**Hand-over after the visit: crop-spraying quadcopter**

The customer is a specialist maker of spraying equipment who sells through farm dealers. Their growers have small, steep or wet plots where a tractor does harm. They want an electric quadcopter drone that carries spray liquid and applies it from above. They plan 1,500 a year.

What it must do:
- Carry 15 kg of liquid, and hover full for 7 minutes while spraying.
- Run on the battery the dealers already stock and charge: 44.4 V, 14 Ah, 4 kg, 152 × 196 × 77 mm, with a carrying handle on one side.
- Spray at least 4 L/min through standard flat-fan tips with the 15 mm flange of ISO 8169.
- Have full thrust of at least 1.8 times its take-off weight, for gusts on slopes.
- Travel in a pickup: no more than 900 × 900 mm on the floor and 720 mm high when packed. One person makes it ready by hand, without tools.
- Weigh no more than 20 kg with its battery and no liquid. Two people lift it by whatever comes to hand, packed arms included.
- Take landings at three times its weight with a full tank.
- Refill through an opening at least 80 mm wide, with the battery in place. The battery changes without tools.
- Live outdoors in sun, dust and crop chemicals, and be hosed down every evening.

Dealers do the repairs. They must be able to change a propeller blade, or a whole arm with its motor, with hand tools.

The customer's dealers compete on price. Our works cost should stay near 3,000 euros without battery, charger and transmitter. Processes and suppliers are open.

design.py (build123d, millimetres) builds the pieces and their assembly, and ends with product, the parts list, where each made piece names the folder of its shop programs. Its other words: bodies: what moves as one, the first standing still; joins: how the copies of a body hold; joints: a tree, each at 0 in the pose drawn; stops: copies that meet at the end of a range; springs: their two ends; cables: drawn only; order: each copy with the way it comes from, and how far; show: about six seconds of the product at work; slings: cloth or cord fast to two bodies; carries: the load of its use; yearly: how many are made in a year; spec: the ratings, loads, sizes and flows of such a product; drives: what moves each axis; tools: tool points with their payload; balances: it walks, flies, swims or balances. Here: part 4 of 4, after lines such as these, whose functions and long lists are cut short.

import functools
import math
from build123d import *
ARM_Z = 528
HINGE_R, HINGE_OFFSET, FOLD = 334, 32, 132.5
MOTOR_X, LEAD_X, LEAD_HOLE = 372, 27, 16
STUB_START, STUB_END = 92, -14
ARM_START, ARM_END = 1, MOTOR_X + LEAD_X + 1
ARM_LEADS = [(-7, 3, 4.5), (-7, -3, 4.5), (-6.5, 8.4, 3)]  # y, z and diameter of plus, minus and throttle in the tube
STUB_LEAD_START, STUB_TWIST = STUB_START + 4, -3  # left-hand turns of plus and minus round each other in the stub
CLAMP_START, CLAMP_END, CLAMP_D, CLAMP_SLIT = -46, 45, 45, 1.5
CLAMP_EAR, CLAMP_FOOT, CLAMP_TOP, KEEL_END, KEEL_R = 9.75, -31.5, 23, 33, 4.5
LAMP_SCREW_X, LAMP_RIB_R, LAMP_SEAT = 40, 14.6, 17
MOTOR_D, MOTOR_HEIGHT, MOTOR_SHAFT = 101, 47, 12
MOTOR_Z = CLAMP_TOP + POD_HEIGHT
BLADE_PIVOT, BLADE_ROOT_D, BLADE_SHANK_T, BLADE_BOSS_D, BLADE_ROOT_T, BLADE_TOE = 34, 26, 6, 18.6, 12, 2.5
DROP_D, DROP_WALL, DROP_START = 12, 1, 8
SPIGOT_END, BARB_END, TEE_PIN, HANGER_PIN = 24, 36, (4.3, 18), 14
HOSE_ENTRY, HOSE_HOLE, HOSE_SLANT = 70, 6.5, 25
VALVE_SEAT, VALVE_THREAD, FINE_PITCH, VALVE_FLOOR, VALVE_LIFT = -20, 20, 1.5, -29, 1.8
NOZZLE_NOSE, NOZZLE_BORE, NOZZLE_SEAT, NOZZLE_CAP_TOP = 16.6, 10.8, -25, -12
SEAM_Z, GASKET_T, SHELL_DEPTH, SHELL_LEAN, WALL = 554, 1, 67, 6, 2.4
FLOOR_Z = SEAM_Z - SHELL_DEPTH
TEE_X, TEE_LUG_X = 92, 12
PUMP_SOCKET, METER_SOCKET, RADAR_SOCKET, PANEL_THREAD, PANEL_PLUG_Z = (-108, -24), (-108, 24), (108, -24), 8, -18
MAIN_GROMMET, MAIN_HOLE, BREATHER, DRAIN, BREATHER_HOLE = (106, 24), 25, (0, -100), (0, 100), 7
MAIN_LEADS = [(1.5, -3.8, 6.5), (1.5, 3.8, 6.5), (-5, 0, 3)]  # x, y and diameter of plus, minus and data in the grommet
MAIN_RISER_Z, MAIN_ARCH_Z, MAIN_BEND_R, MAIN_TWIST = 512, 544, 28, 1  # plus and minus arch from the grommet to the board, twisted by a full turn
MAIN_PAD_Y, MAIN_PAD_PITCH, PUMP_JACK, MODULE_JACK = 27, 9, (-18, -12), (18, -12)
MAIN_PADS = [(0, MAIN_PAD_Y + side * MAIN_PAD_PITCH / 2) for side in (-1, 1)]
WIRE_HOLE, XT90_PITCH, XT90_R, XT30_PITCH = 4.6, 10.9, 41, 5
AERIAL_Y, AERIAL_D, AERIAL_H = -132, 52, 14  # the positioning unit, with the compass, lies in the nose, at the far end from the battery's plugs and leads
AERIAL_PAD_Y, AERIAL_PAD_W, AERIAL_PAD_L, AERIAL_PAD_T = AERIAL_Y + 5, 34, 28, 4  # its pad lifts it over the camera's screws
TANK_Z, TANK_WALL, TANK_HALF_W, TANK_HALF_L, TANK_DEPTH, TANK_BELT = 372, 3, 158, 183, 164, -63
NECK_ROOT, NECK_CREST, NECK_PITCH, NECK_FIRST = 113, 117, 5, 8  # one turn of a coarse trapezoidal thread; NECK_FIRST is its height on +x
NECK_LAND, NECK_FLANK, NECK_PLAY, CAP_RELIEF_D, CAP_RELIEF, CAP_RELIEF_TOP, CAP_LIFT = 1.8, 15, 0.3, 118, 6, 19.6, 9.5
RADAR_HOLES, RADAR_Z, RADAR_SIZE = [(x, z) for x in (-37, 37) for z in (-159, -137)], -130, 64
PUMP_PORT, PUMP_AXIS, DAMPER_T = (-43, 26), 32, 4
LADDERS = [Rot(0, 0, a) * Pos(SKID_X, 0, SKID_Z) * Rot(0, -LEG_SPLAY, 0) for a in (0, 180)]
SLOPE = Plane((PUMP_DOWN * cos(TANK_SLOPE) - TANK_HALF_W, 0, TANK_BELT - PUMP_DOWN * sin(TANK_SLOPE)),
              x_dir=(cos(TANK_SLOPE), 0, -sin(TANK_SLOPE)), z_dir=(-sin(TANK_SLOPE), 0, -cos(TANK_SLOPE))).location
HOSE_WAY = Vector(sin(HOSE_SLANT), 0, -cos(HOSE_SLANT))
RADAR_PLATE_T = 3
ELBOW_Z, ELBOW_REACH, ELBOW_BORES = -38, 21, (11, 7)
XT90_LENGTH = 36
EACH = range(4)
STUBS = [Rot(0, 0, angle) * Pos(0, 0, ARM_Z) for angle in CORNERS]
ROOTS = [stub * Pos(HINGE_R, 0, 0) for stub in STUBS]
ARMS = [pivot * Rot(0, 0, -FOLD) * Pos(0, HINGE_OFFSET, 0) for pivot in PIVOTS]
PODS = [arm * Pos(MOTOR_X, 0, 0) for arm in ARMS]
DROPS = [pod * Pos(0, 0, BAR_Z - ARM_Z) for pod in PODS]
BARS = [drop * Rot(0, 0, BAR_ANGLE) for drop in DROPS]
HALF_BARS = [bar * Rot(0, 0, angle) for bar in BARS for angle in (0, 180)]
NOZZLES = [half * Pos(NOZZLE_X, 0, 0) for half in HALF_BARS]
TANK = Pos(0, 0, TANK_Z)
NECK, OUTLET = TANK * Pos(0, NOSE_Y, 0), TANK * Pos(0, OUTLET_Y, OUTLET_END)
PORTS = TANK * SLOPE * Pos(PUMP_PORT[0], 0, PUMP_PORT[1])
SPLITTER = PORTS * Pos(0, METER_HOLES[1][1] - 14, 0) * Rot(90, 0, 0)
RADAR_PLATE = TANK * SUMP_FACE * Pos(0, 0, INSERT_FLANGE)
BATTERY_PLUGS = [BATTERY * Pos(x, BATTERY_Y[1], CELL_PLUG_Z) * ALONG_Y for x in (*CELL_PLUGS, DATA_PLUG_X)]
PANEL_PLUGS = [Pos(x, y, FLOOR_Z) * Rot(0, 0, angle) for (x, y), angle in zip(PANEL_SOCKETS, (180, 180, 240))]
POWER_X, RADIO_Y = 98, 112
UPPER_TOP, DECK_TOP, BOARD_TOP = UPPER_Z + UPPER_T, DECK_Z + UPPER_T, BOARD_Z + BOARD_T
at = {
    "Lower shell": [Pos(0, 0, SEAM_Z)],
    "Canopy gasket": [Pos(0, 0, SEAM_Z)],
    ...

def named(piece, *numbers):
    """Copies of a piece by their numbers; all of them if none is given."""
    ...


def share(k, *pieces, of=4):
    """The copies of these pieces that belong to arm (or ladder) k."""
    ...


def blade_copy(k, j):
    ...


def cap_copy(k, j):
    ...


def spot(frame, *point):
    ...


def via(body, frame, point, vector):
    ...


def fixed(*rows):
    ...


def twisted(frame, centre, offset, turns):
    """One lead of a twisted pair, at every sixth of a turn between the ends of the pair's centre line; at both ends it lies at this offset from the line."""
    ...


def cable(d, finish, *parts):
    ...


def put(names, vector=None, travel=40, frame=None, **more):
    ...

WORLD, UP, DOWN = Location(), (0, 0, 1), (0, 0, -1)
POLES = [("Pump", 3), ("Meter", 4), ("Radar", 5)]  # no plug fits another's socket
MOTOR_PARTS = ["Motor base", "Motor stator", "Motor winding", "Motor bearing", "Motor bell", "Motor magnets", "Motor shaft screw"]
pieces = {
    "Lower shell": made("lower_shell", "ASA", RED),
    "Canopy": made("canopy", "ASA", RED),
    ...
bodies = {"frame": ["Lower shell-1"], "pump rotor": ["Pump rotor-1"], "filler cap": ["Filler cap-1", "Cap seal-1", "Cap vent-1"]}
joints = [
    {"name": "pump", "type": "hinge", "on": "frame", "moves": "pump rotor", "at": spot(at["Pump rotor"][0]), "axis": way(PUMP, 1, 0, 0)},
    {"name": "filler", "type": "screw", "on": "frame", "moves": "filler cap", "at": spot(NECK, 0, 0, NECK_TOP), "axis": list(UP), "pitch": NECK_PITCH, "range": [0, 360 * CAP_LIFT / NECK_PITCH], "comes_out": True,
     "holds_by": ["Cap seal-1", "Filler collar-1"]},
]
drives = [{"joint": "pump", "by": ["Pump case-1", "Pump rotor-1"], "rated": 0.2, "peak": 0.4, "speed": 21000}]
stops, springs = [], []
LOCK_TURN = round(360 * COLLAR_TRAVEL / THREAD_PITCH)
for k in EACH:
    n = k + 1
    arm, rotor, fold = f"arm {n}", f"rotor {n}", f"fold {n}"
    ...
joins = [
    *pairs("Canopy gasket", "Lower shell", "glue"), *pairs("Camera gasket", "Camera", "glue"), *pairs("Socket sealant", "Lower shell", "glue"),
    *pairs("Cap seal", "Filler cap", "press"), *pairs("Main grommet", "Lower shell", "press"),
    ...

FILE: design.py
# Supply rails
#   44.4 V, 104 A in a loaded hover and 290 A in bursts: Battery with its own protection, two Battery plugs (the isolator), two 8 AWG leads, Distribution board
#   44.4 V, 25 A each in hover and 72 A at full throttle, limited by the Controller: Arm plug, a 12 AWG pair through stub, hinge and arm, Controller, three phase leads, Motor
#   44.4 V, 3.4 A, fused at 5 A: Small plug 1, Pump socket and plug, the pump's own driver
#   44.4 V, 0.6 A, fused at 2 A: Small plug 2, a two-core cable, Power module
#   12 V and 5 V, 3 A each: Power module, Flight controller; from there 12 V to Bus hub (and on to Radar) and Radio (and on to Camera), 5 V to Flowmeter and Positioning unit
# Signals
#   Flight controller to each Controller: a three-core throttle lead; the Controller feeds its Arm lamp and finds the rotor's angle from the phases
#   Flight controller to the pump's driver: PWM, on the third pole of Pump socket. Flowmeter to Flight controller: pulses, through Meter socket
#   CAN, through Bus hub: Radar, and the Battery's gauge (cell voltages, current, charge and temperature). Power module also reports the rail's voltage
#   Camera to Radio: video, on a lead of its own. Radio to Flight controller: control and telemetry
#   The Flight controller warns of a low battery and lands before the pack's protection opens
#   The transmitter disarms the motors through Radio; a Controller stops when its signal is lost
HOSE, RED_LEAD, BLACK_LEAD = "#dfeaea plastic", "red rubber", "black rubber"
SOCKET_Z, MODULE_Z, HOSE_Z = DECK_TOP + 11.5, UPPER_TOP + 6.5, FLOOR_Z - 6.5
ON_SLOPE, FLANK = TANK * SLOPE, LADDERS[1]
STUB_PAIR = Line((STUB_LEAD_START, ARM_LEADS[0][0]), (HINGE_R + STUB_END, ARM_LEADS[0][0]))
MAIN_RISER = (MAIN_GROMMET[0] + MAIN_LEADS[0][0], MAIN_GROMMET[1])
MAIN_PAIR = FilletPolyline((*MAIN_RISER, MAIN_RISER_Z), (*MAIN_RISER, MAIN_ARCH_Z), (0, MAIN_PAD_Y, MAIN_ARCH_Z), (0, MAIN_PAD_Y, BOARD_TOP), radius=MAIN_BEND_R).wire()
cables = []
for k in EACH:
    arm, stub, root, limb, pod = f"arm {k + 1}", STUBS[k], ROOTS[k], ARMS[k], PODS[k]
    i, j = (1, 1, -1, -1)[k], (-1, 1, 1, -1)[k]
    throttle = fixed((15 * i, 33 * j, SOCKET_Z, 0, j, 0), (27 * i, 52 * j, SOCKET_Z - 1, i, 0.6 * j, -0.3), (46 * i, 50 * j, UPPER_TOP + 2, 0.6 * i, 0.2 * j, -1))
    starts = [[via("frame", stub, (XT90_R + XT90_LENGTH, side * XT90_PITCH / 2, BOARD_TOP + 5 - ARM_Z), (1, 0, 0))] for side in (-1, 1)] + [throttle]
    for start, finish, (y, z, d), end in zip(starts, (RED_LEAD, BLACK_LEAD, BLACK_LEAD), ARM_LEADS, ((-2, 3), (-2, -3), (3.5, -3))):
        # The power pair is twisted before it is plugged in; Arm plug and Stub plug keep the twist
        twist = [] if start is throttle else twisted(stub, STUB_PAIR, (0, 0, z), STUB_TWIST)
        cables.append(cable(d, finish, start, [
            via("frame", stub, (STUB_LEAD_START, y, z), (1, 0, 0)), *twist, via("frame", root, (STUB_END, y, z), (1, 0, 0)), via(arm, limb, (ARM_START + 3, y, z), (1, 0, 0)),
            via(arm, pod, (LEAD_X - 40, y, z - 4), (1, 0, 0)), via(arm, pod, (LEAD_X + end[0], end[1], 16), UP), via(arm, pod, (LEAD_X + end[0], end[1], CLAMP_TOP), UP)]))
    cables += [cable(3.5, BLACK_LEAD, [via(arm, pod, (-MOTOR_D / 2 - 1.2, y, MOTOR_Z + 2.2), (1, 0, 0)), via(arm, pod, (-43, y, MOTOR_Z + 2.2), (1, 0, 0))]) for y in (-4, 0, 4)]
    cables.append(cable(2, BLACK_LEAD, [via(arm, pod, (LEAD_X + 3.5, 3, CLAMP_TOP), DOWN), via(arm, pod, (LEAD_X + 3.5, 3, 14), DOWN), via(arm, pod, (CLAMP_END + LAMP_SEAT - 1.6, 0, 0), (1, 0, 0))]))
    cables.append(cable(6, HOSE, fixed((TEE_X * i, 18 * j, HOSE_Z, 0, j, 0), (TEE_X * i, 72 * j, HOSE_Z, 0, j, 0)), [
        via("frame", stub, (200, 0, -40), (1, 0, 0.1)), via("frame", root, (-24, 0, -36), (1, 0, 0)), via(arm, limb, (30, 0, -35), (1, 0, 0)),
        via(arm, pod, (-95, 0, -42), (1, 0, -0.1)), via(arm, DROPS[k], Vector(-DROP_D / 2, 0, HOSE_ENTRY) - HOSE_WAY * 12, HOSE_WAY),
        via(arm, DROPS[k], (-DROP_D / 2 + 1.4, 0, HOSE_ENTRY - 3), HOSE_WAY), via(arm, DROPS[k], (0, 0, BARB_END + 6), DOWN), via(arm, DROPS[k], (0, 0, BARB_END), DOWN)]))


def from_battery(lead):
    """The battery's leads run behind it, up the inside of the rear right leg, and through the floor"""
    x, side, _ = MAIN_LEADS[lead]
    return [via("frame", BATTERY_PLUGS[lead], (0, 0, 18), UP)] + fixed(
        (38, 152 - side - x, 399 - x, 1, 0, -0.15), (100, 132 - side, 396 - x, 1, -0.6, 0), (124 - side + x, 92 + side, 404 - x, 0, -1, 0.6), (112 + x, 42 + side, 448, -0.3, -0.8, 1),
        *[(MAIN_GROMMET[0] + x, MAIN_GROMMET[1] + side, z, 0, 0, 1) for z in (482, MAIN_RISER_Z)])


def from_socket(socket, x=0):
    return fixed(*[(socket[0] + x, socket[1], z, 0, 0, 1) for z in (FLOOR_Z + WALL + 4.5, 512)])


def from_plug(i):
    return [via("frame", PANEL_PLUGS[i], (22, 0, PANEL_PLUG_Z), (1, 0, 0))]


def up_to_controller(j):
    """From the left of the floor through a hatch to a side socket."""
    return fixed((-92, 27 * j, 538, 1, 0.3 * j, 0.6), (-66, 38 * j, 554, 0.7, 0.1 * j, 1), (-46, 24 * j, SOCKET_Z - 1, 1, -0.9 * j, 0.3), (-21, 10 * j, SOCKET_Z, 1, 0, 0))


def across_to_hub(x, y):
    """Under the deck to a socket in the hub's rear end."""
    return fixed((20, y, MODULE_Z - 3, -1, 0.2, 0.1), (-40, y + 26, MODULE_Z - 1, -1, 0.5, 0), (x + 16, y + 42, MODULE_Z + 1, -1, 0, 0), (x, 22, MODULE_Z, 0, -1, 0))


# The soldered pads and the holes of Main grommet keep the twist of the battery's pair
for lead, ((x, y), finish) in enumerate(zip(MAIN_PADS, (RED_LEAD, BLACK_LEAD))):
    _, side, d = MAIN_LEADS[lead]
    cables.append(cable(d, finish, from_battery(lead), twisted(WORLD, MAIN_PAIR, (0, side, 0), MAIN_TWIST), fixed((x, y, BOARD_TOP, 0, 0, -1))))

cables += [
    # Inside the body: pump supply, pump speed, flowmeter, radar and battery gauge
    cable(4, BLACK_LEAD, from_socket(PUMP_SOCKET, 1.2), fixed((-86, -20, 534, 1, 0.2, 0.3), (-40, -14, 546, 1, 0.1, 0), (*PUMP_JACK, BOARD_TOP + 17, 0, 0, -1))),
    cable(2, BLACK_LEAD, from_socket(PUMP_SOCKET, -2), up_to_controller(-1)),
    cable(3, BLACK_LEAD, from_socket(METER_SOCKET), up_to_controller(1)),
    cable(4, BLACK_LEAD, from_socket(RADAR_SOCKET), fixed((74, -16, 540, -1, 0.3, 0.2)), across_to_hub(-POWER_X, 0)),
    cable(3, BLACK_LEAD, from_battery(2), fixed((84, 10, 534, -1, -0.2, 0.5)), across_to_hub(-POWER_X - 10, 6)),
    # Board to power module; power module, hub, positioning unit and radio to flight controller; camera to radio
    cable(4, BLACK_LEAD, fixed((*MODULE_JACK, BOARD_TOP + 17, 0, 0, 1), (44, 14, MODULE_Z - 1.5, 1, 0.9, 0), (78, 42, MODULE_Z + 1, 1, 0, 0), (POWER_X - 5, 24, MODULE_Z, 0, -1, 0))),
    cable(3, BLACK_LEAD, fixed((POWER_X - 5, -24, MODULE_Z, 0, -1, 0), (74, -42, 568, -1, 0.2, 0.4), (46, -18, SOCKET_Z, -1, 0.8, 0), (21, -10, SOCKET_Z, -1, 0, 0))),
    cable(3, BLACK_LEAD, fixed((10 - POWER_X, -22, MODULE_Z, 0, -1, 0), (-68, -63, 576, 1, 0, 0.2), (-24, -62, SOCKET_Z + 4, 1, 0, 0), (-5, -33, SOCKET_Z, 0, 1, 0))),
    cable(3, BLACK_LEAD, fixed((0, AERIAL_Y + AERIAL_D / 2, MODULE_Z + AERIAL_PAD_T, 0, 1, 0), (6, -70, 573, 0, 1, 0.3), (5, -33, SOCKET_Z, 0, 1, 0))),
    cable(3, BLACK_LEAD, fixed((5, RADIO_Y - 14, MODULE_Z, 0, -1, 0), (6, 70, 573, 0, -1, 0.5), (5, 33, SOCKET_Z, 0, -1, 0))),
    cable(2.5, BLACK_LEAD, fixed((0, -138, 544, 0, 1, 0), (-10, -66, 544, 0, 1, 0), (-10, 16, 548, 0, 1, 0.2), (-10, 56, MODULE_Z - 1.5, 0, 1, 0), (-5, RADIO_Y - 14, MODULE_Z, 0, 1, 0))),
    # From the three plugs under the floor to pump, flowmeter and radar
    cable(5, BLACK_LEAD, from_plug(0), [via("frame", FLANK, (-6, 22, z), DOWN) for z in (420, 330)], [via("frame", ON_SLOPE, (-56, 12, 21), (1, 0, -0.6))]),
    cable(3, BLACK_LEAD, from_plug(1), fixed((-138, 34, 428, 0.2, 0.5, -1), (-133, 86, 400, -0.4, 1, -0.4), (-158, 102, 360, -0.4, 0.1, -1)),
          [via("frame", ON_SLOPE, (PUMP_PORT[0] - 13, -100, 14), (1, 0, -0.5))]),
    cable(4, BLACK_LEAD, from_plug(2), fixed((110, -64, 436, 0.4, -0.3, -1), (138, -82, 385, 0.4, -0.05, -1), (165, -88, 322, 0, -0.3, -1), (128, -138, 260, -1, -1, -1.15),
                                             (68, -200, 199, -1, -0.8, -0.6), (18, -221, 192, -1, -0.1, 0)),
          [via("frame", RADAR_PLATE, (0, RADAR_Z - RADAR_SIZE / 2 - 3, RADAR_PLATE_T + 6), (0, 1, 0))]),
    # Hoses: 12 x 9 from tank to pump, 8 x 6 from pump to flowmeter and from the splitter to the two tees, which feed the arms' 6 x 4
    cable(12, HOSE, [via("frame", OUTLET, (0, ELBOW_REACH, ELBOW_Z), (0, 1, 0))], fixed((-42, -102, 168, -1, 0, 0.65), (-122, -102, 234, -1, 0, 0.9)), [via("frame", PORTS, (0, 40, 0), (0, -1, 0))]),
    cable(8, HOSE, [via("frame", PORTS, (0, y, 0), (0, -1, 0)) for y in (-40, -74)]),
    cable(8, HOSE, [via("frame", SPLITTER, (-6.5, 0, 24), UP)], fixed((-160, 184, 325, 0.3, 0, 1), (-130, 130, 388, 0, -1, 0.2), (-129, 62, 393, 0, -1, 0.1), (-146, 6, 436, 0.1, -0.2, 1),
                                                                     (-TEE_X - 20, 0, HOSE_Z, 1, 0, 0))),
    cable(8, HOSE, [via("frame", SPLITTER, (6.5, 0, 24), UP)], fixed((-150, 192, 322, 0.3, 0, 1), (-120, 134, 388, 0, -1, 0.2), (-121, 70, 404, 0, -1, 0.5), (-120, 42, 446, 0.2, -0.2, 1),
                                                                    (-88, 38, 472, 1, 0, 0.2), (0, 18, 482, 1, -0.2, 0), (TEE_X - 20, 0, HOSE_Z, 1, 0, 0))),
]


def ladder_steps(s):
    ladder, out, back = LADDERS[s], (1, 0, 0), (-1, 0, 0)
    own = functools.partial(share, s, of=2)
    return [
        {"group": f"ladder {s + 1}", "steps": [
            put(f"Skid-{s + 1}"), *[put(cap, UP, 70, place) for cap, place in zip(own("Skid cap"), at["Skid cap"][2 * s:])],
            put(own("Skid tee")[1::2], back, 30, ladder), put(own("Leg"), out, 30, ladder), put(own("Skid tee")[::2], out, 30, ladder),
            put(own("Skid tee screw"), out, 40, ladder), put(own("Skid tee nut"), back, 15, ladder),
            put(own("Rung clamp"), UP, 400, ladder), put(own("Tank clamp"), UP, 200, ladder), put(own("Rung"), out, 30, ladder),
            put(own("Rung bolt"), out, 35, ladder), put(own("Rung nut"), back, 20, ladder), put(own("Cable clip"), in_place="tied")]},
        put(f"@ladder {s + 1}", DOWN, 70, ladder),
        *[put(f"{name}-{i + 1}", UP, travel, at[name][i]) for i in (2 * s, 2 * s + 1) for name, travel in (("Leg bolt", 45), ("Leg nut", 15))],
    ]


def one_by_one(piece, names, vector, travel):
    """Each copy comes along its own axis."""
    return [put(name, vector, travel, at[piece][int(name.rpartition("-")[2]) - 1]) for name in names]


def nozzle_steps(k, j):
    """One side of a spray bar: tube, nozzle body and their pins, then the cap with its tip, by a quarter turn."""
    i = 2 * k + j
    n, half, out = i + 1, HALF_BARS[i], (1, 0, 0)
    return [
        {"group": f"bar tube {n}", "steps": [put(f"Bar tube-{n}"), *one_by_one("Bar seal", share(i, "Bar seal", of=8), DOWN, 10)]},
        put(f"@bar tube {n}", out, 30, half), put(f"Nozzle body-{n}", out, 30, half), put(share(i, "Bar pin", of=8), (0, 1, 0), 20, half), put(f"Nozzle strainer-{n}", DOWN),
        {"group": f"nozzle {n}", "steps": [put(cap_copy(k, j)), put(f"Nozzle tip-{n}", UP)]},
        put(f"@nozzle {n}", DOWN, turn={"at": spot(NOZZLES[i]), "axis": list(UP), "angle": -90}),
    ]


def arm_steps(k):
    n, limb, tip = k + 1, ARMS[k], (1, 0, 0)
    return [
        {"group": f"spray bar {n}", "steps": [
            put(f"Bar tee-{n}"), *nozzle_steps(k, 0), *nozzle_steps(k, 1), *[put(share(k, name), DOWN) for name in ("Valve poppet", "Valve spring", "Valve seal", "Valve cap")],
            # The arm's hose is drawn in at the drop tube's side and out at its foot, and pushed onto the tee's barb, before the tube is bonded over it
            put(f"Drop tube-{n}", UP), *one_by_one("Drop pin", [f"Drop pin-{2 * n}"], UP, 20)]},
        {"group": f"lamp {n}", "steps": [put(f"Lamp cap-{n}"), put(f"Arm lamp-{n}", (-1, 0, 0), 30, limb)]},
        {"group": f"collar {n}", "steps": [put(f"Lock collar-{n}"), put(f"Collar ring-{n}", (-1, 0, 0), 60, limb)]},
        {"group": f"pod {n}", "steps": [
            put(f"Motor clamp-{n}"), put(f"Lead sleeve-{n}", UP), put(share(k, "Controller case", "Controller board"), UP), put(share(k, *MOTOR_PARTS), UP), put(share(k, "Motor screw"), DOWN, 70)]},
        {"group": f"outer arm {n}", "steps": [
            put(f"Arm tube-{n}"), put(f"Hinge knuckle-{n}", (0, -1, 0), 40, limb), *one_by_one("Hinge bush", share(k, "Hinge bush"), UP, 25),
            put(f"Arm bushing-{n}", (-1, 0, 0), 20, limb), put(f"@collar {n}", tip, 360, limb),
            put(f"@pod {n}", tip, 130, limb), put(f"@lamp {n}", tip, 30, limb),
            *one_by_one("Lamp screw", share(k, "Lamp screw"), UP, 20), *one_by_one("Clocking screw", share(k, "Clocking screw"), UP, 15), put(share(k, "Pinch screw"), (0, 1, 0), 40, limb),
            put(f"Spray hanger-{n}", DOWN), put(share(k, "Hanger screw"), DOWN), put(f"@spray bar {n}", DOWN), *one_by_one("Drop pin", [f"Drop pin-{2 * n - 1}"], UP, 20)]},
        put(f"@outer arm {n}", (0, -1, 0), 120, ROOTS[k]), put(f"Hinge pin-{n}", UP, 70), put(f"Hinge nut-{n}", DOWN, 25),
        put(f"Stub plug-{n}", tip, 90, STUBS[k]),  # round the leads, once they are drawn through the stub and plugged in through the hatch
    ]


order = [
    put("Lower shell-1"), put(["Body vent-1", "Body drain-1"], DOWN, 20), put([f"{name} socket-1" for name, _ in POLES], UP, 80), put(named("Panel nut"), DOWN, 20),
    *one_by_one("Arm seal", named("Arm seal"), UP, 25),
    *[put(share(s, "Leg socket", of=2), UP, 130, LADDERS[s]) for s in (0, 1)],
    {"group": "lower frame", "steps": [put("Lower plate-1"), put(named("Seat nut") + named("Plate grommet") + named("Large plate grommet"), DOWN, 15),
                                       put(named("Board post"), UP, 15), put(named("Post screw", 1, 2, 3, 4), DOWN, 15)]},
    put("@lower frame", UP, 80), put(named("Socket screw") + named("Shell screw"), UP, 70), put(named("Socket sealant"), in_place="poured"),  # laid as a bead
    {"group": "board", "steps": [put("Distribution board-1"), put(named("Arm plug") + named("Small plug"), UP, 20)]},
    put("@board", UP, 60), put(named("Board screw"), UP, 60), put("Main grommet-1", DOWN, 20), put(named("Arm seat")[::2], UP, 60),
    *[step for k in EACH for step in (
        {"group": f"inner arm {k + 1}", "steps": [put(f"Stub-{k + 1}"), put(f"Stub bushing-{k + 1}", (-1, 0, 0), 20, STUBS[k]),
                                                  put(f"Hinge root-{k + 1}", (1, 0, 0), 60, STUBS[k]), *one_by_one("Sleeve bolt", share(k, "Sleeve bolt"), UP, 20)]},
        put(f"@inner arm {k + 1}", (1, 0, 0), 100, STUBS[k]))],
    put(named("Arm seat")[1::2], UP),
    {"group": "upper frame", "steps": [put("Upper plate-1"), put(named("Canopy nut"), DOWN, 15), put(named("Deck post"), UP, 15), put(named("Post screw", 5, 6, 7, 8), DOWN, 15),
                                       put("Camera-1", DOWN), put(named("Camera screw"), UP, 20), put("Camera gasket-1", (0, -1, 0), 20)]},
    put("@upper frame", UP), put(named("Seat bolt"), UP, 80), put(named("Hose tee"), DOWN, 20), put(named("Hose tee screw"), DOWN, 30),
    *ladder_steps(0), *ladder_steps(1),
    {"group": "radar", "steps": [put("Radar plate-1"), put("Radar-1", (0, -1, 0)), put(named("Radar screw"), (0, 1, 0), 20)]},
    {"group": "cap", "steps": [put("Filler cap-1"), put("Cap seal-1", DOWN)]},
    {"group": "tank", "steps": [
        put("Tank-1"), *[step for name in ("Tank insert", "Hanging insert") for step in one_by_one(name, named(name), UP, 25)],
        put("Outlet fitting-1", DOWN), put("Outlet filter-1", DOWN), put(["Outlet elbow-1", "Outlet nut-1"], DOWN),
        put("@radar", DOWN, 120), put(named("Tank screw", 1, 2, 3, 4), (0, -1, 0), 30),
        put(named("Pump damper"), UP, 20, ON_SLOPE), put(["Pump case-1", "Pump rotor-1"], UP, 40, ON_SLOPE), put(named("Pump screw"), UP, 70, ON_SLOPE),
        put("Battery plate-1", UP), put(named("Tank screw", 7, 8, 9, 10), UP),
        put("Tank vent-1", UP, 20), put("Filler collar-1", UP, 50), put("Filler screen-1", UP, 70),
        put("@cap", path=[[0, 0, CAP_LIFT], [0, 0, 40]], lead=NECK_PITCH, at=spot(NECK)), put("Cap tether-1", (0, -1, 0), 90), put("Cap vent-1", UP)]},
    put("@tank", (0, -1, 0), 550),

    *[put(share(s, "Tank bolt", of=2), (1, 0, 0), 45, LADDERS[s]) for s in (0, 1)], put([f"{name} plug-1" for name, _ in POLES], DOWN, 15),
    put("Flowmeter-1", (0, 1, 0), 140), put(named("Tank screw", 5, 6), UP, 50, ON_SLOPE), put("Hose splitter-1", UP, 40, SPLITTER),
    *[step for k in EACH for step in arm_steps(k)],
    put("Deck-1", UP), put(named("Deck screw"), UP), put(["Controller pad-1", "Positioning pad-1"], UP), put(["Flight controller-1", "Power module-1", "Bus hub-1", "Radio-1", "Positioning unit-1"], UP),
    put("Canopy gasket-1", UP, 60), put("Canopy-1", UP, 100), put(named("Canopy washer"), UP, 60), put(named("Canopy screw"), UP, 60),
    *[{"group": f"blade {2 * k + j + 1}", "steps": [put(blade_copy(k, j)), put(f"Blade liner-{2 * k + j + 1}", UP, 20)]} for k in EACH for j in (0, 1)],
    put(named("Propeller hub"), UP), put(named("Hub screw"), UP), put(named("Blade bush"), UP), put(named("Blade cushion"), UP), put(named("Blade washer")[::2], UP),
    *[put(f"@blade {n}", UP) for n in range(1, 9)],
    put(named("Blade washer")[1::2], UP), put(named("Hub strap"), UP), put(named("Blade bolt"), UP),
    put("Battery-1", path=[[0, 0, 22], [0, 330, 0]]), put("Battery strap-1", in_place="threaded"), put(named("Battery plug") + named("Battery data plug"), (0, 1, 0), 120),
]


def all_arms(joint, value, suffixes=("",)):
    return {f"{joint} {k + 1}{suffix}": value for k in EACH for suffix in suffixes}


product = {
    "name": "Agricultural spraying quadcopter drone",
    "yearly": 1500,
    "pieces": pieces,
    "bodies": bodies,
    "joins": joins,
    "joints": joints,
    "stops": stops,
    "springs": springs,
    "drives": drives,
    "tools": [{"on": "Tank-1", "at": [0, 0, TANK_Z - TANK_DEPTH / 2], "payload_kg": 15}],
    "balances": True,
    "carries": [{"on": ["Tank-1"], "newtons": 150}],
    "slings": [["Cap tether-1", "frame", "filler cap"]],
    "cables": cables,
    "order": order,
    "show": [
        {"move": all_arms("fold", FOLD), "seconds": 1.5},
        {"move": all_arms("lock", LOCK_TURN), "seconds": 0.8},
        {"move": all_arms("blade fold", 90 + BLADE_TOE, "ab"), "seconds": 0.9},
        {"move": all_arms("spin", 720), "seconds": 1.2, "light": True},
        {"move": {**all_arms("spin", 2520), **all_arms("valve", VALVE_LIFT), "pump": 1800}, "seconds": 2, "steady": True},
    ],
    "spec": {
        "grams": 17800,  # 13.8 kg with an empty tank, and the battery
        "size": [785, 785, 640],
        "volts": 44.4,
        "watts": 4600,  # in a loaded hover, spraying
        "run_hours": 0.12,
        "use": "outdoor, wet",
        "rpm": 3350,
        "flows": [
            {"of": "water", "bar": 3.5, "in": spot(BARS[0], 0, 0, BARB_END - 2), "out": spot(NOZZLES[0], 0, 0, NOZZLE_SEAT - 4), "open": {"valve 1": VALVE_LIFT}, "shut": {"valve 1": 0}, "bore": 1.5},
        ],
    },
}
